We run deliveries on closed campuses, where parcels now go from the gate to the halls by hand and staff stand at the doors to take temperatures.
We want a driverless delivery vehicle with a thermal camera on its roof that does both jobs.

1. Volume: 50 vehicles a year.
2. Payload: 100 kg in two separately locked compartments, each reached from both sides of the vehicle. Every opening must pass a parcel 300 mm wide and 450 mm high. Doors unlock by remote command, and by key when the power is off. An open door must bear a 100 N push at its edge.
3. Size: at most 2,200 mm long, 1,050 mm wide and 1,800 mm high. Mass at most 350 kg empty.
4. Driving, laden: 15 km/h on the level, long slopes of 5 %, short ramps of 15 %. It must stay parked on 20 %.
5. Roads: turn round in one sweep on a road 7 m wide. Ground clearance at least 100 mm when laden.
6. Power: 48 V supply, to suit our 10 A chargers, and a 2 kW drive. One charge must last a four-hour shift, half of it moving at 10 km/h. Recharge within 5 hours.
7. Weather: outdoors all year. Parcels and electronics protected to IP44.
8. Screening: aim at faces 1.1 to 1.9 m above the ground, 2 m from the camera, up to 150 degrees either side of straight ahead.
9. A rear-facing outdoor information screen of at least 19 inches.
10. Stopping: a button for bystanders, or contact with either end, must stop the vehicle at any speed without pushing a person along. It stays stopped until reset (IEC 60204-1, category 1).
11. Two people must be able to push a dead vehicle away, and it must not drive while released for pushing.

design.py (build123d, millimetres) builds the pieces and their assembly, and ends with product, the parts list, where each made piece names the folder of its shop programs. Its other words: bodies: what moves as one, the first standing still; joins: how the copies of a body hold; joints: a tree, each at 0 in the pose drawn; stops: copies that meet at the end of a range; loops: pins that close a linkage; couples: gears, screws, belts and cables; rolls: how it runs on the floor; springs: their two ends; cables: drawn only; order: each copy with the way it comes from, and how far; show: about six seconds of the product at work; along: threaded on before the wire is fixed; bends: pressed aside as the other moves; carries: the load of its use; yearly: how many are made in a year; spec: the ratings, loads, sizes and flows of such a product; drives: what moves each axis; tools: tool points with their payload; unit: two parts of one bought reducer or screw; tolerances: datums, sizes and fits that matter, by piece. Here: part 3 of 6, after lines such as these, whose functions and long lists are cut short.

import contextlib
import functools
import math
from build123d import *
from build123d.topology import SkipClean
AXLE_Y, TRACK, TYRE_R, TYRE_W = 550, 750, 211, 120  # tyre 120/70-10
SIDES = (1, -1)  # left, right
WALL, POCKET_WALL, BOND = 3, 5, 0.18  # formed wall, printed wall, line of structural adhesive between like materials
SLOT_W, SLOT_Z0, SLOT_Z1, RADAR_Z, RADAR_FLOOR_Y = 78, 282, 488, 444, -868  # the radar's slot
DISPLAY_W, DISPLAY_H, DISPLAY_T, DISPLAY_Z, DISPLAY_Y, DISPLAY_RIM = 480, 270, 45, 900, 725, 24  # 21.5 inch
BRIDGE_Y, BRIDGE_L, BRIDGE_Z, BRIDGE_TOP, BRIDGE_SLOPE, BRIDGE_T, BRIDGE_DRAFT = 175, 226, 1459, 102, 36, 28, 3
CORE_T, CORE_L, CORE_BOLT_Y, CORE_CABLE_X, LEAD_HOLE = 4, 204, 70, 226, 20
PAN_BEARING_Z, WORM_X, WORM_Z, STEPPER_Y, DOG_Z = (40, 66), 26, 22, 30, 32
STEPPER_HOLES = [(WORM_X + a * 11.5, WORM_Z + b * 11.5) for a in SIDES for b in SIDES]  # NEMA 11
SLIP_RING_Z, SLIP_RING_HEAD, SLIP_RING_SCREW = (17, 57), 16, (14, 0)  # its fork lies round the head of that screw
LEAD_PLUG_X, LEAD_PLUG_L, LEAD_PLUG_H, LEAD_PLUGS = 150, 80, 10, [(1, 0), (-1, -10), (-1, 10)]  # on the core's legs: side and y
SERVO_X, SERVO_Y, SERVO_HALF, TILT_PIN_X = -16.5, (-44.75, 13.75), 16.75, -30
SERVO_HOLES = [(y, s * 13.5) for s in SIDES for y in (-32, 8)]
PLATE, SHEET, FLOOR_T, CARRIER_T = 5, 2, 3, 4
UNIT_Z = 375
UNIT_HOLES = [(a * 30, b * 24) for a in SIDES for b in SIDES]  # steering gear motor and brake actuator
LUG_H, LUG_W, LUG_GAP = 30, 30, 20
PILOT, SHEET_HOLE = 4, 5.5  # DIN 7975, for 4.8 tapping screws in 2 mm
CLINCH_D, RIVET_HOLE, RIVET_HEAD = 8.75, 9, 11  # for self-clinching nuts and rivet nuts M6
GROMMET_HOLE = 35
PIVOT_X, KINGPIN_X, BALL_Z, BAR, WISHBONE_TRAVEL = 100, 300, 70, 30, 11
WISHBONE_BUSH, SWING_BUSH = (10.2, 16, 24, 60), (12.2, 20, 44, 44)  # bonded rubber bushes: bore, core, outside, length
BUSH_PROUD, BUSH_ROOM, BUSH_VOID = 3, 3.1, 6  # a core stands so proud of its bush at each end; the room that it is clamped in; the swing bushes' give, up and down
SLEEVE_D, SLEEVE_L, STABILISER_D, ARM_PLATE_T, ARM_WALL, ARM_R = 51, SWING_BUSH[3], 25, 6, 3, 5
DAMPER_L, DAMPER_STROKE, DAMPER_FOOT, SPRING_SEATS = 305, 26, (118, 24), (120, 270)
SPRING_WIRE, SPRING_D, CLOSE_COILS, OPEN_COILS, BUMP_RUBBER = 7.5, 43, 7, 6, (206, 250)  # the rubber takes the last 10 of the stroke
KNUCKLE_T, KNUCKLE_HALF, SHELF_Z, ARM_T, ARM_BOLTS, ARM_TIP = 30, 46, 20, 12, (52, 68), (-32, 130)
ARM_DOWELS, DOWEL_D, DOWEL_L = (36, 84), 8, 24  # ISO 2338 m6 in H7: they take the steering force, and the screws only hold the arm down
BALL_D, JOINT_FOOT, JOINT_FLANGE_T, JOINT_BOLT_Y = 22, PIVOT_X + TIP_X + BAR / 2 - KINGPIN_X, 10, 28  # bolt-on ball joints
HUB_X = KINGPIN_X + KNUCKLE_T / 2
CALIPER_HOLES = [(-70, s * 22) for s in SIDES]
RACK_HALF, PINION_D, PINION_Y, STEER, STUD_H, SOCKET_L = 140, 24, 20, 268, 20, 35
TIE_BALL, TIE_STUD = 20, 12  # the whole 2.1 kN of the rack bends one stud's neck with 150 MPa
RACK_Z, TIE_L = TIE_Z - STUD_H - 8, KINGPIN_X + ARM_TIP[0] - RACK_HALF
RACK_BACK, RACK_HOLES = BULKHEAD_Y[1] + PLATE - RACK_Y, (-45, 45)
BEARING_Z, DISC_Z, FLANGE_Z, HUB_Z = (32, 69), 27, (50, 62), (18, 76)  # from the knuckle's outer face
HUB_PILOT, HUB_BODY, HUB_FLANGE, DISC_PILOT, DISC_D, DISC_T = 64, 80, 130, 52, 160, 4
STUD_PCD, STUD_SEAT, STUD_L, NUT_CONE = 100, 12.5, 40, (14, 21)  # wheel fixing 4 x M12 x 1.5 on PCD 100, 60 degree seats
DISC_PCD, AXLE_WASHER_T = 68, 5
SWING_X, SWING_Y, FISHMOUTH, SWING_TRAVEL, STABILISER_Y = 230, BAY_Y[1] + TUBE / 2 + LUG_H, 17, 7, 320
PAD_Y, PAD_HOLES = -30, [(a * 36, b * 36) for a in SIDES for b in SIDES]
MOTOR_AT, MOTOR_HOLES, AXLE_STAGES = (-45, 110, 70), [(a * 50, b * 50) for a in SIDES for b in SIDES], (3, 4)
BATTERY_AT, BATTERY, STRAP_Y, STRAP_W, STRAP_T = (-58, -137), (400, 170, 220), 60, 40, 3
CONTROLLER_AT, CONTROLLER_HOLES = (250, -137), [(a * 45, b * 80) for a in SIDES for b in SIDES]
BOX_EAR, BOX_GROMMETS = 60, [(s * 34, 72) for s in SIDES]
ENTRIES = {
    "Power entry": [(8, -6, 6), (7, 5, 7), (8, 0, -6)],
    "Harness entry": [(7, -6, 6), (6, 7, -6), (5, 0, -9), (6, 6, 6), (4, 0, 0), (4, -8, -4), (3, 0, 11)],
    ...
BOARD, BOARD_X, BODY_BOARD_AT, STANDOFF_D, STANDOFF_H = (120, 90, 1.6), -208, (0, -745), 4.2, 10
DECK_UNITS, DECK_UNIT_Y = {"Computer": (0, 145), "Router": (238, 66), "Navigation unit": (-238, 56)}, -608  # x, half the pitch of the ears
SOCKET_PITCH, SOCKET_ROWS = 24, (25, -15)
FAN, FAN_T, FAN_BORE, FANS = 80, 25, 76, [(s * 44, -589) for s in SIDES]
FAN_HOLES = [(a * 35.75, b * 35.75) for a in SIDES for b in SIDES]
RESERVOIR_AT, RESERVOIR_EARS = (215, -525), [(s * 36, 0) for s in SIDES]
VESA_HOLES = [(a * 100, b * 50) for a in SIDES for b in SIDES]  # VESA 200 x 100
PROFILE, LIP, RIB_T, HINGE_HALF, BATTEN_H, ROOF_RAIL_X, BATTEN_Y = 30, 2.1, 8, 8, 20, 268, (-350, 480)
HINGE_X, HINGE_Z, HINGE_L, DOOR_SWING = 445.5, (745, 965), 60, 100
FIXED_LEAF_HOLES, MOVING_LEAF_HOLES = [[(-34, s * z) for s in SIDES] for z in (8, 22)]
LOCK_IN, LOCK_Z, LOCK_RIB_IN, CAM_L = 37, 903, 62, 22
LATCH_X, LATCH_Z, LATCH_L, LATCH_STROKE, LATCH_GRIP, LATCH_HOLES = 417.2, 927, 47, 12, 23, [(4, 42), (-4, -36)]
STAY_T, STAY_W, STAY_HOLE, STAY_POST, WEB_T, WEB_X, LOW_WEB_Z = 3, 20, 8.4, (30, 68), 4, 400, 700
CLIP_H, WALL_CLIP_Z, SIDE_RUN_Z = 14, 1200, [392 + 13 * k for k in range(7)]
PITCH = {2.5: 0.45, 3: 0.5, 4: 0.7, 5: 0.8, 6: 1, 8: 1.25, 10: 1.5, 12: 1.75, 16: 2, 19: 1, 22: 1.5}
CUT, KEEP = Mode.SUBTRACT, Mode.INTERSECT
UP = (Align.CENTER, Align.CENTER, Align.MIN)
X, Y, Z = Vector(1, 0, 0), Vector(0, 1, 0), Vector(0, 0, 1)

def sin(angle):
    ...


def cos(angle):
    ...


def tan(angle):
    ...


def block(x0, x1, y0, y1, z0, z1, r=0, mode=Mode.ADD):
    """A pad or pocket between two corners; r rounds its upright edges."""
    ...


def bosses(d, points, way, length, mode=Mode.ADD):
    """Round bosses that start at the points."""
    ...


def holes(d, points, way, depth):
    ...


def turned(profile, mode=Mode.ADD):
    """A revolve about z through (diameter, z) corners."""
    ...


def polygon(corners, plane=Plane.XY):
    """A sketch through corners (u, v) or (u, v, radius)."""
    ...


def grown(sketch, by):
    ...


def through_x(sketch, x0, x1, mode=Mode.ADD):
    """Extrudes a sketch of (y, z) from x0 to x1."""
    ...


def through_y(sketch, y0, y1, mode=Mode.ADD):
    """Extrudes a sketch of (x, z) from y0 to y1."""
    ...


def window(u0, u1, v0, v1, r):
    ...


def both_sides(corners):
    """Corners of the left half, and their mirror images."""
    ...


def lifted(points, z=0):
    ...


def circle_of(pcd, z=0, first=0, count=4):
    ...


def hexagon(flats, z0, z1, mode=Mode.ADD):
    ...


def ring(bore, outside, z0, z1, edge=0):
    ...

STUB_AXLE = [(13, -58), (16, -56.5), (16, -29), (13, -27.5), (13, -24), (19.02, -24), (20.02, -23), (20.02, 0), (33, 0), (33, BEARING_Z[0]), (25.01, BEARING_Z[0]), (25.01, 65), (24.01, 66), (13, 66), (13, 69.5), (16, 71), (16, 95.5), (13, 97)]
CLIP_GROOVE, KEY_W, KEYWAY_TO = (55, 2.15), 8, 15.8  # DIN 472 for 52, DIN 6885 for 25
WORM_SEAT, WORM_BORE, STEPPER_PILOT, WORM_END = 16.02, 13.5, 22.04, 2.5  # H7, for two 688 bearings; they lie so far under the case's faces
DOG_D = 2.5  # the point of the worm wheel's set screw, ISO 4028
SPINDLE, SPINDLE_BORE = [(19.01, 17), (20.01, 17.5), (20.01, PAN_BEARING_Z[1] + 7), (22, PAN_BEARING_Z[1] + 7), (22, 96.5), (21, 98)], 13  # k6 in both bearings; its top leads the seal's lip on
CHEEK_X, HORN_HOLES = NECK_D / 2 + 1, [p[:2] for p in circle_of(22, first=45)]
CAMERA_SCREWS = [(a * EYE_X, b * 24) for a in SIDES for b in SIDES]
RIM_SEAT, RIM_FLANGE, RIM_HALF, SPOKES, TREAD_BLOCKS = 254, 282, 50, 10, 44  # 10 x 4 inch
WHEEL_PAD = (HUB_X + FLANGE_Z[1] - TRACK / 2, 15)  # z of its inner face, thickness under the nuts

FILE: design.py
def make_wheel():
    h, pad = RIM_HALF, WHEEL_PAD[0]
    with BuildPart() as wheel:
        turned([(HUB_PILOT + 2.2, pad), (132, pad), (160, 18), (238, 18), (238, 36), (150, 40, 60), (84, 42, 4), (HUB_PILOT + 0.2, 30), (HUB_PILOT + 0.2, pad + 1)])
        opening = polygon([(48, 0, 8), (115, -24.5, 9), (115, 24.5, 9)])
        for k in range(SPOKES):
            extrude(Rot(0, 0, 360 * k / SPOKES + 9) * opening, 50, dir=Z, mode=CUT)
        outside = [(RIM_FLANGE, h + 7, 2), (RIM_FLANGE, h), (RIM_SEAT, h), (RIM_SEAT, 24), (226, 10), (226, -12), (RIM_SEAT, -26), (RIM_SEAT, -h), (RIM_FLANGE, -h), (RIM_FLANGE, -h - 6, 2)]
        inside = [(245, -h - 6, 4), (245, -29), (217, -15), (217, 13), (230, 20), (232, 40, 2), (245, 43, 2), (247, h + 3, 3), (268, h + 4), (272, h + 7)]
        turned(outside + inside)
        holes(29, circle_of(STUD_PCD, sum(WHEEL_PAD)), Z, 40)
        with Locations(*circle_of(STUD_PCD, sum(WHEEL_PAD))):
            CounterSinkHole(NUT_CONE[0] / 2, NUT_CONE[1] / 2, WHEEL_PAD[1], 60)
        bosses(9, [(120 * cos(45), 120 * sin(45), 30)], (-0.4, -0.4, 1), 26)  # valve
    return wheel.part


def make_tyre():
    d, w = 2 * TYRE_R, TYRE_W / 2 + 2
    bead = RIM_SEAT - 5.5  # before it is stretched onto its seat
    outside = [(bead, RIM_HALF), (RIM_FLANGE + 1, RIM_HALF), (RIM_FLANGE + 8, w - 4), (340, w + 1, 60), (d, w - 5, 20)]
    inside = [(bead, RIM_HALF - 10), (340, w - 7), (d - 26, w - 14, 12)]
    with BuildPart() as tyre:
        turned(outside + [(c[0], -c[1], *c[2:]) for c in outside[::-1] + inside] + inside[::-1])
        for z in (-24, 0, 24):
            add(ring(d - 10, d + 2, z - 2.5, z + 2.5), mode=CUT)
        with PolarLocations(TYRE_R - 3, TREAD_BLOCKS):
            with Locations(*[Pos(0, 0, s * 49) * Rot(s * 15, -s * 36, 0) for s in SIDES]):
                Box(9, 4.5, 44, mode=CUT)
    return tyre.part


def make_hub_bearing_inner():
    return ring(25, 37, *BEARING_Z, 1)


def make_hub_bearing_outer():
    return ring(37.1, 52, *BEARING_Z, 1)


def make_circlip():
    with BuildPart() as clip:
        add(ring(46, CLIP_GROOVE[0] - 0.05, 0, 2))
        block(0, 40, -5, 5, 0, 2, mode=CUT)
    return clip.part


def make_caliper():
    with BuildPart() as caliper:
        turned([(100, 0), (196, 0, 4), (196, 43, 6), (100, 43, 3)])
        block(-110, -44, -36, 36, 0, 50, 10, KEEP)
        holes(DISC_D + 5, [(0, 0, DISC_Z - DISC_T - 0.4)], Z, DISC_T + 0.8)
        holes(8, lifted(CALIPER_HOLES), Z, 18)
        bosses(10, [(-90, 0, 0)], -Z, 10)  # hose union M10 x 1
    return caliper.part


def make_ball_joint_housing():
    """The ball's centre is the origin, the stud leaves toward -z, and the flange lies toward -x."""
    with BuildPart() as housing:
        turned([(0, 17), (38, 17, 5), (38, -7), (0, -7)])
        block(JOINT_FOOT, 0, -16, 16, -7, 13)
        through_x(window(-JOINT_BOLT_Y - 14, JOINT_BOLT_Y + 14, -BAR / 2, BAR / 2, 10), JOINT_FOOT, JOINT_FOOT + JOINT_FLANGE_T)
        holes(10.5, [(JOINT_FOOT, s * JOINT_BOLT_Y, 0) for s in SIDES], X, JOINT_FLANGE_T)
        Sphere(BALL_D / 2 + 0.04, mode=CUT)
    return housing.part


JOINT_SEAT = KNUCKLE_HALF - BALL_Z


def make_ball_joint_stud():
    with BuildPart() as stud:
        Sphere(BALL_D / 2)
        turned([(0, 0), (13, 0), (13, JOINT_SEAT), (12, JOINT_SEAT), (12, JOINT_SEAT - 19), (10, JOINT_SEAT - 20), (0, JOINT_SEAT - 20)])
        hexagon(22, JOINT_SEAT, JOINT_SEAT + 6)
    return stud.part


def make_ball_joint_boot():
    with BuildPart() as boot:
        turned([(28, -7), (32, -7), (32, -14, 4), (13, -14), (13, -12.5), (28, -12.5, 2)])
    return boot.part


def flanged_sleeve(bore, d, length, flange, t):
    """Its flange stands on z = 0."""
    with BuildPart() as sleeve:
        turned([(bore, -length), (d - 0.6, -length), (d, 0.8 - length), (d, 0), (flange, 0), (flange, t), (bore, t)])
    return sleeve.part


def bush_core(bore, core, _, length):
    return ring(bore, core, -BUSH_PROUD, length + BUSH_PROUD, 0.3)


def bush(_, core, d, length):
    """Rubber in its steel shell; it twists with the arm, and nothing slides."""
    return ring(core + 0.06, d + 0.08, 0, length, 0.6)


def make_wishbone_bush_core():
    return bush_core(*WISHBONE_BUSH)


def make_wishbone_bush():
    return bush(*WISHBONE_BUSH)


def make_swing_bush_core():
    return bush_core(*SWING_BUSH)


def make_swing_bush():
    """Its voids make it soft up and down, and leave it stiff along the arm."""
    near = SWING_BUSH[1] / 2 + 1.5
    with BuildPart() as piece:
        add(bush(*SWING_BUSH))
        for s in SIDES:
            block(-9, 9, s * near, s * (near + BUSH_VOID), 0, SLEEVE_L, 2.5, CUT)
    return piece.part


def damper_eye(z):
    bosses(26, [(0, -LUG_GAP / 2 + 0.2, z)], Y, LUG_GAP - 0.4)
    holes(10.05, [(0, -LUG_GAP / 2, z)], Y, LUG_GAP)


def make_damper_body():
    seat = SPRING_SEATS[0]
    with BuildPart() as body:
        turned([(0, 8), (16, 8), (16, 26), (32, 34), (32, seat - 8), (54, seat - 8), (54, seat), (32, seat), (32, 190), (12.1, 190), (12.1, 130 + DAMPER_STROKE), (24, 130 + DAMPER_STROKE), (24, 120 - DAMPER_STROKE), (0, 120 - DAMPER_STROKE)])
        damper_eye(0)
    return body.part


def make_damper_rod():
    seat = SPRING_SEATS[1]
    with BuildPart() as rod:
        turned([(0, 120), (23.9, 120), (23.9, 130), (12, 130), (12, seat - 20), (30, seat - 16), (32, seat), (54, seat), (54, seat + 5), (16, seat + 8), (16, DAMPER_L - 8), (0, DAMPER_L - 8)])
        damper_eye(DAMPER_L)
    return rod.part


def make_damper_spring():
    """Its close coils shut under the empty vehicle, and the open ones carry the payload."""
    low, high = SPRING_SEATS[0] + SPRING_WIRE / 2, SPRING_SEATS[1] - SPRING_WIRE / 2
    close = SPRING_WIRE + 0.2
    wide = (high - low - CLOSE_COILS * close) / OPEN_COILS
    turns = [k / 12 for k in range(12 * (CLOSE_COILS + OPEN_COILS) + 1)]
    with BuildPart() as spring:
        with BuildLine() as coil:
            Spline(*[(SPRING_D / 2 * cos(360 * n), SPRING_D / 2 * sin(360 * n), low + close * n + (wide - close) * max(n - CLOSE_COILS, 0)) for n in turns])
        with BuildSketch(Plane(coil.line @ 0, z_dir=coil.line % 0)):
            Circle(SPRING_WIRE / 2)
        sweep(path=coil.line, is_frenet=True)
    return spring.part


def make_bump_rubber():
    low, high = BUMP_RUBBER
    with BuildPart() as rubber:
        turned([(12, low), (22, low), (30, low + 16), (30, high), (12, high)])
    return rubber.part


def flatted(d, z0, z1, play=0.0, mode=Mode.ADD):
    """A shaft end with a flat, or its socket."""
    with BuildSketch(Plane.XY.offset(z0)) as outline:
        Circle(d / 2 + play)
        with Locations((d - 1.5 + play, 0)):
            Rectangle(d, d, mode=CUT)
    extrude(outline.sketch, z1 - z0, mode=mode)


def make_rack_housing():
    with BuildPart() as housing:
        through_x(polygon([(RACK_BACK, -19), (19, -19, 14), (19, 19, 14), (RACK_BACK, 19)]), -62, 62)
        bosses(42, [(0, PINION_Y, -21)], Z, 52)
        holes(22.1, [(-62, 0, 0)], X, 124)
        holes(18, [(0, PINION_Y, -15)], Z, 30)
        holes(14.06, [(0, PINION_Y, 0)], Z, 40)
        holes(8, [(x, RACK_BACK, 0) for x in RACK_HOLES], Y, 13)
    return housing.part


def make_rack():
    with BuildPart() as rack:
        bosses(22, [(-RACK_HALF - 12, 0, 0)], X, 2 * RACK_HALF + 24)
        for s in SIDES:
            block(s * (RACK_HALF - 12), s * (RACK_HALF + 12), -11, 11, 8, 12, mode=CUT)
        holes(TIE_STUD, [(s * RACK_HALF, 0, 8) for s in SIDES], -Z, 20)
    return rack.part


COUPLING_Z = (38, 94)  # over the rack


def make_rack_pinion():
    with BuildPart() as pinion:
        turned([(0, -14.9), (17.6, -14.9), (17.6, 14.9), (14, 14.9), (14, COUPLING_Z[0]), (0, COUPLING_Z[0])])
        flatted(14, COUPLING_Z[0], COUPLING_Z[0] + 18)
    return pinion.part


def make_steering_coupling():
    low, high = COUPLING_Z
    with BuildPart() as coupling:
        turned([(0, low), (30, low, 1), (30, low + 21), (22, low + 24), (22, high - 24), (30, high - 21), (30, high, 1), (0, high)])
        flatted(14, low, low + 19, 0.02, CUT)
        flatted(14, high - 19, high, 0.02, CUT)
    return coupling.part


GEARBOX_BACK = RACK_BACK - PINION_Y


def make_steering_motor():
    with BuildPart() as motor:
        block(-45, 45, GEARBOX_BACK, 55, -36, 36, 8)
        through_x(window(-10, 70, -40, 40, 12), 45, 165)
        bosses(62, [(165, 30, 0)], X, 25)  # encoder
        turned([(0, -36), (14.06, -36), (14.06, -10), (60, -10), (60, 10), (0, 10)], CUT)
        holes(8, [(x, GEARBOX_BACK, z) for x, z in UNIT_HOLES], Y, 14)
    return motor.part


def make_steering_output():
    top = RACK_Z + COUPLING_Z[1] - UNIT_Z
    with BuildPart() as shaft:
        turned([(0, top), (14, top), (14, -9.9), (58, -9.9), (58, 9.9), (0, 9.9)])
        flatted(14, top - 18, top)
    return shaft.part


def ball_socket():
    """The ball's centre is the origin, the shank points to +x."""
    with BuildPart() as socket:
        turned([(0, 14), (28, 14, 10), (28, -5), (0, -5)])
        bosses(16, [(11, 0, 0)], X, SOCKET_L - 11)
        Sphere(TIE_BALL / 2 + 0.04, mode=CUT)
        turned([(0, -3), (16, -3), (28, -9), (0, -9)], CUT)
        holes(10, [(SOCKET_L, 0, 0)], -X, 18)
    return socket.part


def ball_stud():
    with BuildPart() as stud:
        Sphere(TIE_BALL / 2)
        turned([(0, 0), (TIE_STUD, 0), (TIE_STUD, -12, 4), (15, -15), (TIE_STUD, -STUD_H), (TIE_STUD, -STUD_H - 11), (TIE_STUD - 2, -STUD_H - 12), (0, -STUD_H - 12)])
        hexagon(17, -STUD_H, -15)
    return stud.part


def make_ball_socket():
    return ball_socket()


def make_ball_stud():
    return ball_stud()


def make_ball_socket_lh():
    return ball_socket()


def make_ball_stud_lh():
    return ball_stud()


def make_brake_actuator():
    """Its foot lies on y = 0."""
    with BuildPart() as unit:
        block(-50, 50, -76, 0, -36, 36, 6)
        bosses(62, [(-50, -40, 0)], -X, 105)  # motor
        bosses(36, [(50, -40, 0)], X, 110)  # master cylinder
        bosses(16, [(100, -40, 0)], Z, 30)
        block(68, 132, -62, -18, 28, 58, 12)  # a chamber for each circuit
        bosses(10, [(100, -62, 48)], -Y, 10)  # for the reservoir's hose
        holes(8, [(x, 0, z) for x, z in UNIT_HOLES], -Y, 14)
    return unit.part


def make_brake_reservoir():
    with BuildPart() as pot:
        block(-44, 44, -10, 10, 0, 3, 4)
        turned([(0, -14), (10, -14), (10, 0), (50, 0), (50, 70, 8), (34, 70), (34, 74), (40, 74), (40, 88, 2), (0, 88)])
        holes(SHEET_HOLE, lifted(RESERVOIR_EARS), Z, 3)
    return pot.part

def make_axle_housing():
    x, y, z = MOTOR_AT
    with BuildSketch() as case:
        with Locations((y / 2, z / 2)):
            SlotCenterToCenter(math.hypot(y, z), 140, rotation=math.degrees(math.atan2(z, y)))
    with BuildPart() as housing:
        through_x(case.sketch, x + 10, 56)
        fillet(housing.edges().group_by(Axis.X)[-1], 18)
        through_x(grown(case.sketch, 8), 0, 14)  # the case's joint
        through_x(window(y - 65, y + 65, z - 65, z + 65, 14), x, x + 18)
        bosses(50, [(-HUB_X, 0, 0)], X, 2 * HUB_X)
        bosses(76, [(-75, 0, 0)], X, 160)
        for s in SIDES:
            through_y(window(s * SWING_X - 50, s * SWING_X + 50, -50, 50, 10), PAD_Y, PAD_Y + 14)
            holes(10, [(s * SWING_X + u, PAD_Y, v) for u, v in PAD_HOLES], Y, 14)
            through_x(window(-82, 32, -33, 33, 10), s * (HUB_X - 10), s * HUB_X)
            holes(9, [(s * HUB_X, u, v) for u, v in CALIPER_HOLES], -s * X, 10)
        holes(33.06, [(-HUB_X, 0, 0)], X, 2 * HUB_X)
        for d, start, length in ((64.06, (-30.1, 0, 0), 60.2), (107, (-11, 0, 0), 22), (26.06, (-25.1, y / 2, z / 2), 72.2), (100, (31, y / 2, z / 2), 14), (30.06, MOTOR_AT, 92.1), (35, (31.9, y, z), 12.2)):
            holes(d, [start], X, length)
        holes(8, [(x, y + u, z + v) for u, v in MOTOR_HOLES], X, 16)
    return housing.part


KEY_Z = (24, 60)


def key_outline():
    return window(-KEY_W / 2, KEY_W / 2, *KEY_Z, KEY_W / 2 - 0.05)


def make_differential():
    with BuildPart() as carrier:
        turned([(25.06, -30), (64, -30), (64, -10), (104, -10), (104, 10), (64, 10), (64, 30), (25.06, 30), (25.06, 24.1), (48, 24.1), (48, 7.9), (0, 7.9), (0, -7.9), (48, -7.9), (48, -24.1), (25.06, -24.1)])
    return carrier.part


def make_layshaft():
    with BuildPart() as shaft:
        turned([(0, -25), (26, -25), (26, 32), (97.5, 32), (97.5, 44), (26, 44), (26, 47), (0, 47)])
    return shaft.part


def make_half_shaft():
    gear = 8 - HUB_X
    with BuildPart() as shaft:
        turned([(0, gear), (32, gear), (46, gear + 10), (46, gear + 16), (25, gear + 16), (25, -40), (33, -36), (33, HUB_Z[0]), (24.98, HUB_Z[0]), (24.98, 65), *STUB_AXLE[-6:], (0, STUB_AXLE[-1][1])])
        through_x(key_outline(), 8.5, 20, CUT)
    return shaft.part


def make_hub_key():
    with BuildPart() as key:
        through_x(key_outline(), 8.5, 15.5)
    return key.part


def make_axle_input():
    """z runs from the motor's flange into the motor."""
    with BuildPart() as pinion:
        turned([(0, -92), (30, -92), (30, -89), (32.5, -89), (32.5, -77), (30, -77), (30, -3), (0, -3)])
        flatted(19, -31, 0, 0.02, CUT)
    return pinion.part


def make_traction_stator():
    with BuildPart() as motor:
        block(-65, 65, -65, 65, 0, 12, 14)
        Cylinder(60, 180, align=UP)
        with PolarLocations(60, 24):
            with Locations((0, 0, 95)):
                Box(8, 6, 140, mode=CUT)
        block(-30, 30, -82, -50, 30, 90, 5)  # terminal box
        holes(19.06, [(0, 0, 0)], Z, 180)
        holes(71, [(0, 0, 25)], Z, 130)
        holes(9, lifted(MOTOR_HOLES), Z, 12)
    return motor.part


def make_traction_rotor():
    with BuildPart() as rotor:
        turned([(0, -3), (19, -3), (19, 25.1), (70, 25.1), (70, 154.9), (19, 154.9), (19, 186), (100, 186), (100, 194), (0, 194)])
        flatted(19, -30, -3)
    return rotor.part


def make_parking_brake():
    with BuildPart() as brake:
        turned([(30, 180), (130, 180), (130, 226, 4), (16.1, 226), (16.1, 222), (24, 222), (24, 217), (0, 217), (0, 194.2), (103, 194.2), (103, 185.8), (30, 185.8)])
    return brake.part


def make_brake_lever():
    """Turned to its detent it lifts the brake, so that a dead vehicle can be pushed."""
    with BuildPart() as lever:
        turned([(0, 217.05), (23.9, 217.05), (23.9, 221.95), (16, 221.95), (16, 227), (30, 227), (30, 232), (0, 232)])
        block(0, 110, -8, 8, 227, 232, 6)
    return lever.part


RELEASE_SWITCH_AT = (42, -24, 229.5)  # where its lead leaves


def make_release_switch():
    """It is closed only while the lever lies home on its plunger."""
    x, y, _ = RELEASE_SWITCH_AT
    with BuildPart() as switch:
        block(x - 12, x + 12, y, y + 13, 226, 236, 2)
        bosses(4, [RELEASE_SWITCH_AT], Y, 15.95)
    return switch.part


# ================================================================ bought electrics
def make_battery():
    length, width, height = BATTERY
    with BuildPart() as pack:
        Box(length, width, height, align=UP)
        fillet(pack.edges(), 6)
        bosses(18, [(length / 2, y, 180) for y in (-26, 0, 26)], X, 12)  # minus, management bus, plus
    return pack.part


def module(length, width, height, screws, fins=0):
    """A case on a foot plate, 3 thick, that reaches out to its screws."""
    half = [max(size / 2, max(p[k] for p in screws) + 8) for k, size in enumerate((length, width))]
    block(-half[0], half[0], -half[1], half[1], 0, 3, 4)
    block(-length / 2, length / 2, -width / 2, width / 2, 0, height, 4)
    holes(5.5, lifted(screws), Z, 3)
    if fins:
        with Locations((0, 0, height)):
            with GridLocations((length - 10) / fins, 1, fins, 1):
                Box(0.55 * (length - 10) / fins, width, 14, mode=CUT)


BOX_EARS = [(0, s * BOX_EAR) for s in SIDES]


def make_motor_controller():
    with BuildPart() as unit:
        module(110, 140, 55, CONTROLLER_HOLES, 10)
        block(-50, 50, 25, 55, 40, 60, 3)
        bosses(11, [(20 * k, 40, 60) for k in range(-2, 3)], Z, 8)
    return unit.part


def converter():
    with BuildPart() as unit:
        module(68, 96, 34, BOX_EARS, 7)
        block(-22, 22, -46, 46, 24, 38, 2)  # terminals
    return unit.part


def make_converter_12_v():
    return converter()


def make_converter_24_v():
    return converter()


def make_steering_driver():
    with BuildPart() as unit:
        module(76, 100, 32, BOX_EARS, 8)
        block(-26, 26, -46, 46, 22, 38, 2)
    return unit.part


def make_fuse_block():
    with BuildPart() as unit:
        module(56, 100, 26, BOX_EARS)
        with Locations((0, 0, 30)):
            with GridLocations(1, 11, 1, 5):
                Box(19, 5, 16)
        bosses(9, [(a * 18, b * 36, 26) for a in SIDES for b in SIDES], Z, 12)
    return unit.part


def make_contactor():
    with BuildPart() as unit:
        module(52, 90, 30, BOX_EARS)
        bosses(44, [(0, 0, 30)], Z, 22)
        bosses(9, [(a * 16, b * 34, 30) for a in SIDES for b in SIDES], Z, 8)
    return unit.part


def relay_module(width):
    with BuildPart() as unit:
        module(width, 100, 30, BOX_EARS)
        for s in SIDES:
            block(2 - width / 2, width / 2 - 2, s * 16, s * 48, 30, 38, 2)  # terminals
    return unit.part


def make_safety_controller():
    return relay_module(45)


def make_charge_relay():
    return relay_module(28)


def sockets(row, count, height):
    """Keyed M12 sockets on a unit's top."""
    bosses(14, [(SOCKET_PITCH * (k - (count - 1) / 2), SOCKET_ROWS[row], height) for k in range(count)], Z, 10)


def deck_unit(name, width, height, count):
    ear = DECK_UNITS[name][1]
    with BuildPart() as unit:
        module(2 * ear - 18, width, height, [(s * ear, 0) for s in SIDES])
        sockets(0, count, height)
    return unit.part


def make_computer():
    """Its fins face the deck, and form a tunnel from each end to the fans."""
    ear, width, height = DECK_UNITS["Computer"][1], 124, 90
    with BuildPart() as unit:
        add(deck_unit("Computer", width, height, 11))
        sockets(1, 9, height)
        block(14 - ear, ear - 14, 2 - width / 2, width / 2 - 2, 0, 7, mode=CUT)
        with Locations((0, 0, 6)):
            with GridLocations(1, 8, 1, 14):
                Box(2 * ear, 6, 26, align=UP, mode=CUT)
    return unit.part


def make_fan_frame():
    with BuildPart() as frame:
        block(-FAN / 2, FAN / 2, -FAN / 2, FAN / 2, 0, FAN_T, 4)
        holes(FAN_BORE, [(0, 0, 0)], Z, FAN_T)
        for d in (44, 60):  # guard
            add(ring(d - 2, d + 2, 0, 2))
        with PolarLocations(0, 2, angular_range=180):
            Box(FAN, 4, 2, align=UP)
        turned([(0, 0), (32, 0), (32, 3), (8, 3), (8, 12), (12, 12), (12, 16), (0, 16)])
        holes(4.5, lifted(FAN_HOLES), Z, FAN_T)
    return frame.part


def make_fan_rotor():
    with BuildPart() as rotor:
        with PolarLocations(25, 7):
            with Locations(Pos(0, 0, 13) * Rot(50, 0, 0)):
                Box(23, 18, 1.2)
        turned([(8.1, 4), (32, 4), (32, 23, 2), (0, 23), (0, 16.05), (12.2, 16.05), (12.2, 11.95), (8.1, 11.95)])
    return rotor.part


def make_router():
    return deck_unit("Router", 90, 42, 3)


def make_navigation_unit():
    return deck_unit("Navigation unit", 80, 42, 3)


def make_display():
    """Its back lies on z = 0."""
    with BuildPart() as display:
        block(-DISPLAY_W / 2 - 16, DISPLAY_W / 2 + 16, -DISPLAY_H / 2 - 16, DISPLAY_H / 2 + 16, 0, DISPLAY_T, 6)
        block(-DISPLAY_W / 2, DISPLAY_W / 2, -DISPLAY_H / 2, DISPLAY_H / 2, DISPLAY_T - 2, DISPLAY_T, mode=CUT)
        holes(6, lifted(VESA_HOLES), Z, 12)
    return display.part


def grommet(hole, bore, wall, flange, t):
    """The panel's face is z = 0."""
    with BuildPart() as piece:
        turned([(bore, -wall - t), (hole + 2, -wall - t), (hole + 3, -wall), (hole, -wall), (hole, 0), (flange, 0), (flange, t, 0.8), (bore, t)])
    return piece.part


def make_bulkhead_grommet():
    return grommet(LEAD_HOLE, 15, PLATE, 25, 2)


def make_core_grommet():
    return grommet(LEAD_HOLE, 15, CORE_T, 25, 2)


def pierced(hole, wall, flange, cables):
    """A blind grommet that is 0.4 tight in its hole, and grips each cable, given as (diameter, x, y), in a hole of its own."""
    with BuildPart() as piece:
        add(grommet(hole + 0.4, 0, wall, flange, 2))
        for d, x, y in cables:
            holes(d, [(x, y, 2)], -Z, wall + 4)
    return piece.part


TWIN_CABLES = [(4, s * 2.5, 0) for s in SIDES]


def make_cable_grommet():
    return pierced(LEAD_HOLE, WALL, 25, [(4, 0, 0)])


def make_twin_grommet():
    return pierced(LEAD_HOLE, WALL, 25, TWIN_CABLES)


def make_spindle_grommet():
    with BuildPart() as bung:
        turned([(0, -5), (SPINDLE_BORE, -5), (SPINDLE_BORE + 1, 0), (0, 0)])
        for d, x, y in TWIN_CABLES:
            holes(d, [(x, y, 0)], -Z, 5)
    return bung.part


def entry(name):
    return pierced(GROMMET_HOLE, SHEET, 42, ENTRIES[name])


def make_power_entry():
    return entry("Power entry")


def make_harness_entry():
    return entry("Harness entry")


def make_loop_entry():
    return entry("Loop entry")


def make_board_entry():
    return entry("Board entry")


def make_deck_entry():
    return entry("Deck entry")


def make_nose_entry():
    return entry("Nose entry")


def make_tail_entry():
    return entry("Tail entry")


def make_lamp_entry():
    return entry("Lamp entry")


def make_cable_clip():
    with BuildPart() as clip:
        block(-6, 6, -12.5, 12.5, 0, 3, 2)
        block(-2, 2, -2.5, 2.5, 3, CLIP_H)
        bosses(12, [(0, -2.5, CLIP_H)], Y, 5)
        holes(9, [(0, -2.5, CLIP_H)], Y, 5)
    return clip.part


# ================================================================ bought units with a threaded neck: the panel's face is z = 0
NECK_L, POTTED_L = 16, 47


def threaded_neck(d=22):
    bosses(d, [(0, 0, 0)], -Z, NECK_L)


def potted_neck():
    """The leads are potted in a housing that passes the nut."""
    threaded_neck()
    bosses(20, [(0, 0, 0)], -Z, POTTED_L)


def vehicle_camera():
    with BuildPart() as camera:
        turned([(0, 0), (32, 0), (32, 30, 2), (24, 30), (20, 26), (12, 26), (8, 28), (0, 28)])
        threaded_neck()
    return camera.part


def make_front_camera():
    return vehicle_camera()


def make_rear_camera():
    return vehicle_camera()


def make_radar():
    with BuildPart() as radar:
        block(-SLOT_W / 2 + 2, SLOT_W / 2 - 2, -41, 41, 0, 38, 5)
        fillet(radar.edges().group_by(Axis.Z)[-1], 3)
        threaded_neck()
    return radar.part


def led_lamp(d):
    with BuildPart() as lamp:
        turned([(0, 0), (d, 0), (d, 22, 9), (0, 22)])
        threaded_neck()
    return lamp.part


def make_head_lamp():
    return led_lamp(46)


def make_indicator_lamp():
    """Its lit face stands close behind the amber lens."""
    with BuildPart() as lamp:
        Cylinder(14, 4, align=UP)
        block(-27, 27, -8, 8, 4, 50, 7)
        threaded_neck()
    return lamp.part


def make_rear_indicator():
    return led_lamp(44)


def make_ultrasonic_sensor():
    with BuildPart() as sensor:
        turned([(0, 0), (30, 0), (30, 46, 2), (18, 46), (18, 45), (0, 45)])
        threaded_neck()
    return sensor.part


def make_tail_lamp():
    with BuildPart() as lamp:
        block(-50, 50, -25, 25, 0, 26, 16)
        fillet(lamp.edges().group_by(Axis.Z)[-1], 6)
        threaded_neck()
    return lamp.part


def make_stop_button_body():
    with BuildPart() as body:
        turned([(0, -POTTED_L), (20, -POTTED_L), (20, -NECK_L), (22, -NECK_L), (22, 0), (29.5, 0), (29.5, 11), (12.1, 11), (12.1, 6), (16, 6), (16, -2), (0, -2)])
    return body.part


def make_stop_button_head():
    with BuildPart() as head:
        turned([(0, 3), (15.9, 3), (15.9, 6), (12, 6), (12, 20), (40, 20), (40, 39, 10), (0, 39)])
    return head.part


def make_main_switch():
    with BuildPart() as switch:
        turned([(0, 0), (56, 0), (56, 14, 3), (12.1, 14), (12.1, 8), (18, 8), (18, 4), (0, 4)])
        potted_neck()
    return switch.part


def make_main_switch_knob():
    with BuildPart() as knob:
        turned([(0, 4.05), (17.9, 4.05), (17.9, 7.95), (12, 7.95), (12, 14.5), (40, 14.5), (40, 19), (0, 19)])
        block(-6, 6, -22, 22, 17, 36, 4)
    return knob.part


def make_charge_port():
    with BuildPart() as port:
        turned([(0, 0), (40, 0), (40, 4), (34, 4), (34, 22, 3), (0, 22)])
        potted_neck()
    return port.part


def make_reset_button():
    with BuildPart() as button:
        turned([(0, 0), (28, 0), (28, 3, 1), (18, 3), (14, 2), (0, 2)])
        threaded_neck()
    return button.part


def make_antenna_base():
    with BuildPart() as base:
        turned([(0, 0), (112, 0), (120, 12), (148, 17), (148, 21), (0, 21)])
        threaded_neck(16)
    return base.part


def make_antenna_dome():
    with BuildPart() as dome:
        turned([(0, 21), (150, 21), (150, 26, 3), (76, 44, 90), (0, 44)])
    return dome.part


def make_side_reflector():
    with BuildPart() as reflector:
        block(-42, 42, -7, 7, 0, 4, 6)
        fillet(reflector.edges().group_by(Axis.Z)[-1], 2)
    return reflector.part


FOOT_STRIP_W = 10


def make_foot_strip():
    """It seals the bridge cover's foot to the roof."""
    with BuildPart() as strip:
        block(-BRIDGE_L / 2, BRIDGE_L / 2, -FOOT_STRIP_W / 2, FOOT_STRIP_W / 2, 0, 5)
        fillet(strip.edges().filter_by(Axis.X).group_by(Axis.Z)[-1], 2)
    return strip.part


# ================================================================ bought door fittings
STAY_COLLAR = (STAY_T + 0.8, 1)  # length, flange


def make_stay_collar():
    return flanged_sleeve(6.1, 8, STAY_COLLAR[0], 14, STAY_COLLAR[1])


def hinge_leaf(way):
    corners = [(0, 0.1), (-26, 0.1), (-26, 1), (-44, 1), (-44, HINGE_HALF), (-17, HINGE_HALF), (-17, 2.1), (0, 2.1)]
    extrude(polygon([(x, way * y) for x, y in corners]), HINGE_L / 2, both=True)


def make_hinge_fixed_leaf():
    with BuildPart() as leaf:
        hinge_leaf(-1)
        for s in SIDES:  # room for the heads of the other leaf's screws
            block(-44, -26, -HINGE_HALF, 0, s * 16, s * HINGE_L / 2, mode=CUT)
        holes(5, [(x, 0, z) for x, z in FIXED_LEAF_HOLES], -Y, HINGE_HALF)
        Cylinder(5, HINGE_L)
        Cylinder(5.3, HINGE_L / 2 + 0.2, mode=CUT)
        Cylinder(2.5, HINGE_L)
    return leaf.part


def make_hinge_moving_leaf():
    with BuildPart() as leaf:
        hinge_leaf(1)
        holes(5.5, [(x, 0, z) for x, z in MOVING_LEAF_HOLES], Y, HINGE_HALF)
        Cylinder(5.3, HINGE_L, mode=CUT)
        Cylinder(5, HINGE_L / 2)
        block(-8, -3, 0.1, 2.1, -HINGE_L / 4, HINGE_L / 4)
        Cylinder(2.54, HINGE_L, mode=CUT)
    return leaf.part


def make_lock_barrel():
    with BuildPart() as barrel:
        bosses(19, [(0, 0, 0)], -Z, 25)
        Box(20, 16, 60, mode=KEEP)
        turned([(0, 0), (34, 0), (34, 3, 1), (24, 6), (24, 10), (30, 13, 2), (30, 20, 3), (0, 20)])  # knob
        turned([(0, -25), (11.06, -25), (11.06, 14), (14.1, 14), (14.1, 20), (0, 20)], CUT)
    return barrel.part


def make_lock_plug():
    with BuildPart() as plug:
        turned([(0, -25.2), (11, -25.2), (11, 14.05), (14, 14.05), (14, 20), (0, 20)])
        block(-3.5, 3.5, -3.5, 3.5, -30, -25)
        block(-0.8, 0.8, -3.75, 3.75, 4, 20, mode=CUT)
    return plug.part


def make_lock_cam():
    with BuildPart() as cam:
        block(-8, CAM_L, -8, 8, -29.2, -25.2, 3)
        block(-3.5, 3.5, -3.5, 3.5, -30, -25, mode=CUT)
    return cam.part


LATCH_BOLT_Y = 36


def make_latch_case():
    """Its foot lies on y = 0, the bolt points down."""
    with BuildPart() as case:
        block(-12, 12, 0, LATCH_L, 0, 48)
        block(-14, 14, 0, LATCH_BOLT_Y - 8, -45, 0)  # a cheek behind the door's seam keeps a blade from the bolt
        block(-5.1, 5.1, LATCH_BOLT_Y - 5.1, LATCH_BOLT_Y + 5.1, 0, 16, mode=CUT)
        block(-5.1, 5.1, LATCH_BOLT_Y - 8, LATCH_BOLT_Y + 8, 16, 24 + LATCH_STROKE, mode=CUT)
        holes(4.5, [(x, 0, z) for x, z in LATCH_HOLES], Y, LATCH_L)
        holes(7.4, [(x, LATCH_GRIP, z) for x, z in LATCH_HOLES], Y, LATCH_L)
    return case.part


def make_latch_bolt():
    with BuildPart() as bolt:
        through_y(polygon([(-5, -24), (-4, -24), (5, -15), (5, 16), (-5, 16)]), LATCH_BOLT_Y - 5, LATCH_BOLT_Y + 5)
        block(-5, 5, LATCH_BOLT_Y - 7.9, LATCH_BOLT_Y + 7.9, 16, 24)
    return bolt.part


# ================================================================ bought parts of the camera
def make_pan_bearing_inner():
    return ring(20, 23.8, 0, 7, 0.5)


def make_pan_bearing_outer():
    return ring(23.9, 32, 0, 7, 0.3)


def make_pan_seal():
    with BuildPart() as seal:
        turned([(35.3, 0), (35.3, 7), (24, 7), (22, 3), (22, 2), (26, 2), (27, 5), (32, 5), (32, 0)])
    return seal.part


def make_worm_wheel():
    with BuildPart() as wheel:
        turned([(20.04, WORM_Z - 5), (40, WORM_Z - 5), (40, WORM_Z + 5), (32, WORM_Z + 5), (32, 37), (23, 37), (23, PAN_BEARING_Z[0]), (20.04, PAN_BEARING_Z[0])])
        holes(4, [(-16, 0, DOG_Z)], X, 7)
    return wheel.part


WORM_BEARING_W, WORM_JOURNAL = 5, 8.005  # k5 in the 688 bearings
WORM_BEARING_Z = (WORM_END, 2 * STEPPER_Y - WORM_END - WORM_BEARING_W)  # from the stepper's face


def make_worm():
    """One with its shaft, whose shoulders lead the thrust into both bearings; the stepper only turns it, by a flat."""
    end = [(7.4, WORM_END), (WORM_JOURNAL, WORM_END + 0.3), (WORM_JOURNAL, WORM_END + WORM_BEARING_W), (9.6, WORM_END + WORM_BEARING_W), (9.6, 18), (11.4, 18)]
    with BuildPart() as worm:
        turned([(0, WORM_END), *end, *[(d, 2 * STEPPER_Y - z) for d, z in end[::-1]], (0, 2 * STEPPER_Y - WORM_END)])
        holes(5.04, [(0, 0, 0)], Z, 21)
        block(-2, 2, 2.02, 3, 5.5, 21)
    return worm.part


def make_worm_bearing_inner():
    return ring(8, 10.6, 0, WORM_BEARING_W, 0.2)


def make_worm_bearing_outer():
    return ring(10.7, 16, 0, WORM_BEARING_W, 0.2)


def make_worm_shim():
    return ring(14, 20, 0, 0.5)


def make_stepper():
    with BuildPart() as motor:
        block(-14, 14, -14, 14, -51, 0)
        chamfer(motor.edges().filter_by(Axis.Z), 1.5)
        Cylinder(11, 2, align=UP)
        turned([(0, 2), (5.06, 2), (5.06, -8), (16, -8), (16, -42), (0, -42)], CUT)
        holes(2.5, [(x - WORM_X, z - WORM_Z, 0) for x, z in STEPPER_HOLES], -Z, 5)
    return motor.part


def make_stepper_rotor():
    with BuildPart() as rotor:
        turned([(0, 20), (5, 20), (5, -8.1), (15.6, -8.1), (15.6, -41.9), (0, -41.9)])
        block(-3, 3, 2, 3, 5, 20, mode=CUT)  # flat
    return rotor.part


def make_home_sensor():
    with BuildPart() as sensor:
        block(-6, 6, -8, 8, 0, 24, 2)
    return sensor.part


def make_slip_ring_body():
    low, high = SLIP_RING_Z
    with BuildPart() as body:
        turned([(6.06, low - 2), (18, low - 2), (18, low), (SPINDLE_BORE - 0.1, low), (SPINDLE_BORE - 0.1, high - 0.5), (SPINDLE_BORE - 1.1, high), (0, high), (0, high - 4), (8.2, high - 4), (8.2, low + 2), (6.06, low + 2)])
    return body.part


def make_slip_ring_shaft():
    (low, high), x = SLIP_RING_Z, SLIP_RING_SCREW[0]
    with BuildPart() as shaft:
        turned([(0, 1), (SLIP_RING_HEAD, 1), (SLIP_RING_HEAD, low - 3), (6, low - 3), (6, low + 2.05), (8, low + 2.05), (8, high - 4.05), (0, high - 4.05)])
        block(0, x + 5, -6.5, 6.5, 1, 3)
        block(x - 4, x + 5, -3.7, 3.7, 1, 3, mode=CUT)
    return shaft.part


def make_lead_plug():
    with BuildPart() as plug:
        block(-10, 10, -8, 8, 0, LEAD_PLUG_H, 2)  # holder
        for d, length in ((15, 50), (10, LEAD_PLUG_L)):
            bosses(d, [(-length / 2, 0, LEAD_PLUG_H)], X, length)
    return plug.part


def make_tilt_servo():
    with BuildPart() as servo:
        through_x(window(*SERVO_Y, -SERVO_HALF, SERVO_HALF, 2), SERVO_X, CHEEK_X - 4.5)
        holes(8.06, [(CHEEK_X, 0, 0)], -X, 20)
        holes(14, [(12, 0, 0)], X, 6)
        holes(2.5, [(SERVO_X, y, z) for y, z in SERVO_HOLES], X, 6)
    return servo.part


def make_tilt_horn():
    with BuildPart() as horn:
        bosses(28, [(CHEEK_X, 0, 0)], -X, 4)
        bosses(8, [(CHEEK_X, 0, 0)], -X, 19.9)
        bosses(13.6, [(12.1, 0, 0)], X, 5.8)
        holes(3, [(CHEEK_X, y, z) for y, z in HORN_HOLES], -X, 4)
    return horn.part


def camera_module(depth):
    with BuildPart() as camera:
        block(-17, 17, -29, 29, -2, 0, 3)
        block(-16, 16, -16, 16, -depth, 0, 2)
        turned([(0, 0), (22, 0), (22, 15), (16, 15), (12, 13), (0, 13)])
        holes(3.2, [(0, z, 0) for _, z in CAMERA_SCREWS[:2]], -Z, 2)
    return camera.part


def make_face_camera():
    return camera_module(22)


def make_thermal_camera():
    return camera_module(30)


def pane():
    with BuildPart() as disc:
        Cylinder(15, 2, align=UP)
    return disc.part


def make_glass_window():
    return pane()


def make_germanium_window():
    return pane()


# ================================================================ fasteners
CAP_HEADS = {2.5: (4.5, 2), 3: (5.5, 2.5), 4: (7, 3), 5: (8.5, 4), 6: (10, 5), 8: (13, 6), 10: (16, 8), 12: (18, 10)}  # ISO 4762: head, key
BUTTON_HEADS = {6: (10.5, 3.3, 4), 8: (14, 4.4, 5)}  # ISO 7380: head, height, key
HEX_HEADS = {10: (16, 6.4), 12: (18, 7.5)}  # ISO 4017: flats, height
SHOULDER_HEADS = {6: (10, 4.5), 10: (16, 7)}  # ISO 7379: head, height
LOCK_NUTS = {6: (10, 5.2, 7), 8: (13, 6.8, 9.2), 10: (16, 8.4, 11.4), 12: (18, 10.8, 14.4), 16: (24, 14.8, 19.6)}  # ISO 7040: flats, hexagon, height
LARGE_WASHERS = {5: (5.3, 15, 1), 6: (6.6, 22, 2)}  # ISO 7093 and ISO 7094: bore, outside, thickness


def shank(d, length):
    return [(0, -length), (0.8 * d, -length), (d, 0.1 * d - length), (d, 0)]


def make_cap_screw(d, length):
    head, key = CAP_HEADS[d]
    with BuildPart() as screw:
        turned(shank(d, length) + [(head, 0), (head, 0.9 * d), (head - 0.2 * d, d), (0, d)])
        hexagon(key, 0.45 * d, d, CUT)
    return screw.part


def make_button_screw(d, length):
    head, height, key = BUTTON_HEADS[d]
    with BuildPart() as screw:
        turned(shank(d, length) + [(head, 0), (head, height, 0.8 * height), (0, height)])
        hexagon(key, 0.4 * height, height, CUT)
    return screw.part


def make_tapping_screw(d, length):
    height = 0.83 * d
    with BuildPart() as screw:
        turned([(0, -length), (0.2 * d, -length), (d, 0.8 * d - length), (d, 0), (1.9 * d, 0), (1.9 * d, height, height / 2), (0, height)])
        with Locations(Pos(0, 0, height), Pos(0, 0, height) * Rot(0, 0, 90)):
            Box(d, 0.2 * d, height, mode=CUT)
    return screw.part


def shoulder_screw(d, length, thread, tail):
    head, height = SHOULDER_HEADS[d]
    with BuildPart() as screw:
        turned(shank(thread, length + tail)[:-1] + [(thread, -length), (d - 0.03, -length), (d - 0.03, 0), (head, 0), (head, height), (0, height)])
        hexagon(d / 2, 0.45 * height, height, CUT)
    return screw.part


def make_damper_bolt():
    return shoulder_screw(10, 30, 8, 13)


def nut(d, flats, height, collar=0):
    with BuildPart() as piece:
        hexagon(flats, 0, height)
        turned([(0, 0), (flats - 0.2, 0), (1.2 * flats, 0.07 * flats), (1.2 * flats, height - 0.07 * flats), (flats - 0.2, height), (0, height)], KEEP)
        if collar:
            turned([(0, height), (0.94 * flats, height), (0.85 * flats, collar), (0, collar)])
        holes(d, [(0, 0, 0)], Z, 30)
    return piece.part


def make_lock_nut(d):
    return nut(d, *LOCK_NUTS[d])


def make_hex_screw(d, length):
    flats, height = HEX_HEADS[d]
    with BuildPart() as screw:
        add(nut(d, flats, height))
        turned(shank(d, length)[:-1] + [(d, height), (0, height)])
    return screw.part


def make_dowel():
    with BuildPart() as pin:
        Cylinder(DOWEL_D / 2, DOWEL_L, align=UP)
        chamfer(pin.edges().filter_by(GeomType.CIRCLE), 0.8)
    return pin.part


def make_jam_nut_m10():
    return nut(10, 16, 5)


def make_jam_nut_m10_lh():
    return nut(10, 16, 5)


def make_jam_nut_m16():
    return nut(16, 24, 8)


def make_panel_nut():
    return nut(22, 27, 5)


def weld_nut(d):
    with BuildPart() as piece:
        add(nut(d, d + 5, d - 1))
        add(ring(d + 0.4, d + 1.9, -0.7, 0))
    return piece.part


def make_weld_nut_m5():
    return weld_nut(5)


def make_weld_nut_m6():
    return weld_nut(6)


def make_clinch_nut():
    with BuildPart() as piece:
        turned([(6, -0.9), (CLINCH_D, -0.9), (CLINCH_D, 0), (11.05, 0), (11.05, 4), (6, 4)])
    return piece.part


def make_rivet_nut():
    with BuildPart() as piece:
        turned([(6, -15), (RIVET_HOLE + 0.04, -15), (RIVET_HOLE + 0.04, -0.98), (RIVET_HEAD, 0), (7.2, 0), (7.2, -8), (6, -8)])
    return piece.part


def make_barrel_nut():
    return nut(19, 22, 4)


def make_wheel_nut():
    """Its cone is as wide as the wheel's seat at z = 0."""
    low, high = NUT_CONE
    tip = (low - high) / 2 / tan(30)
    with BuildPart() as piece:
        hexagon(19, 1, 13)
        turned([(0, tip), (low, tip), (high, 0), (high + 1, 1), (18, 1), (18, 22, 7), (0, 22)])
        holes(12, [(0, 0, 17)], -Z, 17 - tip)
    return piece.part


def make_wheel_stud():
    knurl = STUD_SEAT + 0.08
    with BuildPart() as stud:
        turned(shank(12, STUD_L)[:-1] + [(12, -11), (knurl, -10), (knurl, 0), (18, 0), (18, 4, 1), (0, 4)])
    return stud.part


def make_set_screw():
    with BuildPart() as screw:
        turned([(0, -8), (DOG_D - 0.04, -8), (DOG_D - 0.04, -6), (4, -6), (4, -0.3), (3.4, 0), (0, 0)])
        hexagon(2, -2.5, 0, CUT)
    return screw.part


def make_tilt_pin():
    return shoulder_screw(6, 16, 5, 9.5)


def make_tilt_insert():
    return ring(5, 6, -10, 0)


def make_home_magnet():
    with BuildPart() as magnet:
        Cylinder(3, 3, align=UP)
    return magnet.part


def make_axle_washer():
    return ring(16.2, 35, 0, AXLE_WASHER_T)


def make_antenna_washer():
    return ring(17, 50, 0, 3)


def make_large_washer(d):
    bore, outside, t = LARGE_WASHERS[d]
    return ring(bore, outside, 0, t)


def make_standoff():
    return ring(3, STANDOFF_D, 0, STANDOFF_H)


def make_slot_nut():
    with BuildPart() as piece:
        through_x(polygon(both_sides([(6.2, -4.2), (8, -2.4), (8, 0), (3.9, 0), (3.9, 1.6)])), -3.9, 3.9)
        holes(6, [(0, 0, 2)], -Z, 7)
    return piece.part


# ================================================================ parts list
PIECES = {}
SILVER, WHITE, BLACK, GLOSS, AMBER = "#c3c8ce paint", "#f2f3f4 paint", "#1b1c1e paint", "#0c0d10 plastic", "#c8560f plastic"


def made(material, finish, *names, **more):
    for name in names:
        PIECES[name] = {"folder": name.lower().replace(" ", "_"), "material": material, "finish": finish, **more}


def bought(what, *parts):
    """One bought unit; each of its parts is (name, material, finish, grams, threads)."""
    for name, material, finish, grams, *threads in parts:
        PIECES[name] = {"bought": what, "material": material, "finish": finish, "grams": grams, **({"threads": threads[0]} if threads else {})}


def female(d, points, way, depth, male=False, pitch=None):
    return [{"male": male, "d": d, "pitch": pitch or PITCH[d], "from": list(p), "to": list(Vector(p) + way * depth)} for p in points]


def male(d, z0, z1, pitch=None):
    return female(d, [(0, 0, z0)], Z, z1 - z0, True, pitch)


made("ABS", SILVER, "Side panel left", "Side panel right", "Nose panel", "Tail panel", "Roof panel", "Front door left", "Front door right", "Rear door left", "Rear door right")
made("ABS", "grey plastic", "Seam strap left", "Seam strap right", "Nose strap", "Tail strap")
made("acrylic", GLOSS, "Black panel")
made("acrylic", "clear", "Display window")
made("ASA", GLOSS, "Fascia")
made("ABS", WHITE, "Bridge cover")
made("resin", "#eef2f6 plastic", "Lamp lens left", "Lamp lens right")
made("resin", AMBER, "Indicator lens left", "Indicator lens right")
made("PA12", SILVER, "Camera pocket")
made("PA12", "black plastic", "Radar pocket", "Service pocket", "Flank pocket left", "Flank pocket right", "Vent pocket", "Display bezel left", "Display bezel right", "Board case", "Lamp housing left", "Lamp housing right", "Tail lamp pocket left", "Tail lamp pocket right", "Bumper cap", "Head hood")
made("PA12", WHITE, "Pan housing", "Neck", "Head shell", "Sun shield")
made("structural steel S355", BLACK, "Top rail", "Lower rail", "Cross tube", "Drilled cross tube", "Upright", "Brace", "Bay spar", "Axle spar", "Nose spar", "Damper beam", "Tail spar", "Tail post", "Bulkhead", "Damper lug", "Pivot lug", "Bumper carrier", "Bay floor")
made("structural steel S355", BLACK, "Pivot bar", "Tip bar", "Wishbone leg", "Wishbone lug", "Steering arm", "Trailing arm", "Arm gusset", "Pivot sleeve", "Stabiliser tube", "Axle plate")
made("steel DC01", "#4a4e54 paint", "Battery tray", "Battery strap", "Box base", "Box side", "Box rim", "Box lid")
made("structural steel S355", "zinc steel", "Pivot spacer", "Lock angle")
made("steel C45", "zinc steel", "Knuckle")
made("alloy steel 42CrMo4", "zinc steel", "Stub axle")  # bar bought quenched and tempered
made("stainless steel 303", "stainless steel", "Tie rod", "Pan spindle")
made("stainless steel 420", "stainless steel", "Brake disc")
made("aluminium 7075-T6", "aluminium", "Front hub", "Rear hub")
made("aluminium 6061-T6", BLACK, "Bumper")
made("aluminium 6063-T6", "aluminium", "Post", "Roof beam", "Roof rail")
made("aluminium 5052-H32", "aluminium", "Deck", "Battery hatch", "Box hatch", "Front wall", "Front hatch", "Divider", "Divider hatch", "Rear wall", "Rear hatch", "Locker face", "Ceiling", "Hinge jamb", "Latch jamb", "Sill bracket", "Display bracket", "Nose bracket", "Tail bracket", "Lamp carrier")
made("aluminium 5052-H32", "aluminium", "Door rib", "Front door liner", "Rear door liner", "Front door web", "Rear door web", "Front stay web", "Rear stay web")
made("aluminium 6061-T6", "aluminium", "Stay post", "Cover boss", "Gear case")
made("stainless steel 304", "stainless steel", "Door stay")
made("aluminium 5052-H32", BLACK, "Bridge core", "Arch liner", "Arch liner mirrored")
made("PVC", "grey plastic", "Roof batten")
made("PP", "black plastic", "Undertray", "Front splash wall", "Rear splash wall")
made("foam", "black foam", "Front gasket", "Rear gasket")  # soft semi-closed EPDM, about 3 kPa as squeezed: 100 N on a door
made("foam", "black foam", "Box gasket", "Board gasket", "Head gasket", "Display gasket")
made("foam", "black foam", "Top pad", "Side pad")  # firm closed-cell EPDM, about 150 kPa as squeezed: the top pads press with four times the battery's weight
made("FR4", "green plastic", "Chassis board", "Body board")

STEEL, ZINC, ALU, DARK = ("alloy steel", "ground steel"), ("mild steel", "zinc steel"), ("die-cast aluminium", "aluminium"), ("die-cast aluminium", "black paint")
STAINLESS, NECK = ("stainless steel 304", "stainless steel"), male(22, 0, -NECK_L)
bought("alloy wheel 10 x 4, ten spokes, 4 x 100, 60 degree seats, with valve", ("Wheel", "aluminium A356", "#cfd2d4 paint", 3100))
bought("tubeless tyre 120/70-10, 212 kg", ("Tyre", "rubber", "black rubber", 3000))
bought("double-row hub ball bearing DAC 25 x 52 x 37, sealed", ("Hub bearing inner", "bearing steel", "ground steel", 130), ("Hub bearing outer", "bearing steel", "ground steel", 190))
bought("internal circlip DIN 472 52 x 2", ("Circlip", "spring steel", "blackened steel", 9))
bought("two-piston hydraulic brake caliper with pads, for a 160 disc", ("Caliper", *DARK, 650, female(8, lifted(CALIPER_HOLES), Z, 18)))
bought("sealed load-carrying suspension ball joint, ball 22, stud M12, two-bolt flange, pull-out 20 kN",
       ("Ball joint housing", "forged steel", "black paint", 330), ("Ball joint stud", *STEEL, 88, male(12, JOINT_SEAT, JOINT_SEAT - 20)), ("Ball joint boot", "rubber CR", "black rubber", 3))
bought("bonded rubber bush 10 x 24, 60 and 66 long, serrated core, 5 kN radial, twist 15 deg", ("Wishbone bush core", *ZINC, 62), ("Wishbone bush", "steel-cased rubber", "black rubber", 60))
bought("voided bonded rubber bush 12 x 44, 44 and 50 long, serrated core, 250 N/mm across its voids, 2 kN/mm along them", ("Swing bush core", *ZINC, 77), ("Swing bush", "steel-cased rubber", "black rubber", 110))
bought("coil-over damper with bump rubber, 305 between rubber-bushed eyes, stroke 52, dual-rate spring 31 N/mm (68 from the fitted length on), free length 178",
       ("Damper body", "mild steel", "black paint", 800), ("Damper rod", "alloy steel", "chrome", 380), ("Damper spring", "spring steel", "black paint", 610), ("Bump rubber", "rubber", "black rubber", 25))
bought("steering rack and pinion with wiper seals, 280 between eyes, stroke 112, 75.4 mm a turn", ("Rack housing", *ALU, 520, female(8, [(x, RACK_BACK, 0) for x in RACK_HOLES], Y, 13)), ("Rack", *STEEL, 860, female(TIE_STUD, [(s * RACK_HALF, 0, 8) for s in SIDES], -Z, 18)), ("Rack pinion", *STEEL, 110))
bought("steering universal joint, 14 mm flatted bores", ("Steering coupling", *ZINC, 230))
bought("steering servo motor 48 V 460 W with worm reducer 20:1 and absolute encoder", ("Steering motor", *DARK, 4300, female(8, [(x, GEARBOX_BACK, z) for x, z in UNIT_HOLES], Y, 14)), ("Steering output", *STEEL, 470))
for hand, mark in (("right", ""), ("left", " LH")):
    bought(f"sealed tie rod end with {hand}-hand socket M10, ball 20, stud M12 quenched and tempered, tilt 25 deg", (f"Ball socket{mark}", "forged steel", "zinc steel", 68, female(10, [(SOCKET_L, 0, 0)], -X, 18)), (f"Ball stud{mark}", "alloy steel 42CrMo4", "zinc steel", 58, male(TIE_STUD, -STUD_H, -STUD_H - 12)))
bought("electric brake actuator 24 V 120 W with tandem master cylinder and wired stop input, IP67", ("Brake actuator", *ALU, 3400, female(8, [(x, 0, z) for x, z in UNIT_HOLES], -Y, 14)))
bought("remote brake fluid reservoir 100 ml, translucent, with hose", ("Brake reservoir", "pp", "#e9e4cf plastic", 160))

bought("transaxle gearbox 12:1 with differential and half shafts, 630 wide",
       ("Axle housing", *DARK, 12500, female(10, [(s * SWING_X + u, PAD_Y, v) for s in SIDES for u, v in PAD_HOLES], Y, 14) + female(8, [Vector(MOTOR_AT) + (0, u, v) for u, v in MOTOR_HOLES], X, 16)),
       ("Half shaft", *STEEL, 1900, male(16, 70, 97)), ("Axle input", *STEEL, 450), ("Layshaft", *STEEL, 950), ("Differential", *STEEL, 1850))
bought("permanent-magnet motor 48 V 2 kW 3000 rpm with Hall sensors and 24 V spring-applied holding brake 16 N m with hand release and its IP67 switch", ("Traction stator", *ALU, 6500), ("Traction rotor", *STEEL, 3600), ("Parking brake", "mild steel", "black paint", 2900), ("Brake lever", "mild steel", "red paint", 110), ("Release switch", "pbt", "black plastic", 8))
bought("parallel key DIN 6885 A 8 x 7 x 36", ("Hub key", *STEEL, 15))
bought("LiFePO4 battery 48 V 40 Ah, IP67, with CAN management, protection and thermistors", ("Battery", "steel case", "#26292e paint", 23000))
bought("traction motor controller 48 V 150 A, CAN, wired enable input, brake output, IP65", ("Motor controller", *ALU, 1700))
bought("DC converter 48 V to 12 V 10 A, current limited", ("Converter 12 V", *ALU, 450))
bought("DC converter 48 V to 24 V 20 A, current limited", ("Converter 24 V", *ALU, 450))
bought("steering servo driver 48 V 30 A, CAN", ("Steering driver", *DARK, 400))
bought("fuse block 58 V with 125 A main fuse, five blade fuses and minus bus", ("Fuse block", "pa6", "black plastic", 220))
bought("main contactor 48 V 150 A, coil 12 V 4 W, with mirror contact and pre-charge resistor", ("Contactor", "pa6", "grey plastic", 380))
bought("safety controller 24 V 3 W, PL d: two pulsed stop channels, two 8k2 edge inputs, monitored reset, feedback input, two instant and one delayed relay output", ("Safety controller", "pa6", "#e8c400 plastic", 240))
bought("charge relay, two poles, 60 V DC 25 A, coil 12 V", ("Charge relay", "pa6", "grey plastic", 130))
bought("sealed driving computer 24 V 120 W with finned base and fused 12 V and 24 V outlets", ("Computer", *DARK, 3900))
bought("fan 80 x 25, 24 V 3 W, 64 m3/h, IP68, with guard", ("Fan frame", "pbt", "black plastic", 75), ("Fan rotor", "pbt", "black plastic", 30))
bought("5G router 12 V 12 W, IP67, with built-in antennas, Ethernet switch and remote-control receiver", ("Router", *DARK, 600))
bought("satellite and inertial navigation unit 12 V 4 W, IP67", ("Navigation unit", *ALU, 420))
bought("outdoor display 21.5 inch 24 V 45 W, IP65, VESA 200 x 100", ("Display", "aluminium and glass", "#14202e paint", 5200, female(6, lifted(VESA_HOLES), Z, 12)))
bought("ribbed push-in end cap for square tube 40 x 40, wall 1 to 3", ("Tube cap", "LDPE", "black plastic", 9))
bought("rubber grommet for a 20 mm hole, 20 x 15, 5 mm panel", ("Bulkhead grommet", "rubber", "black rubber", 2.4))
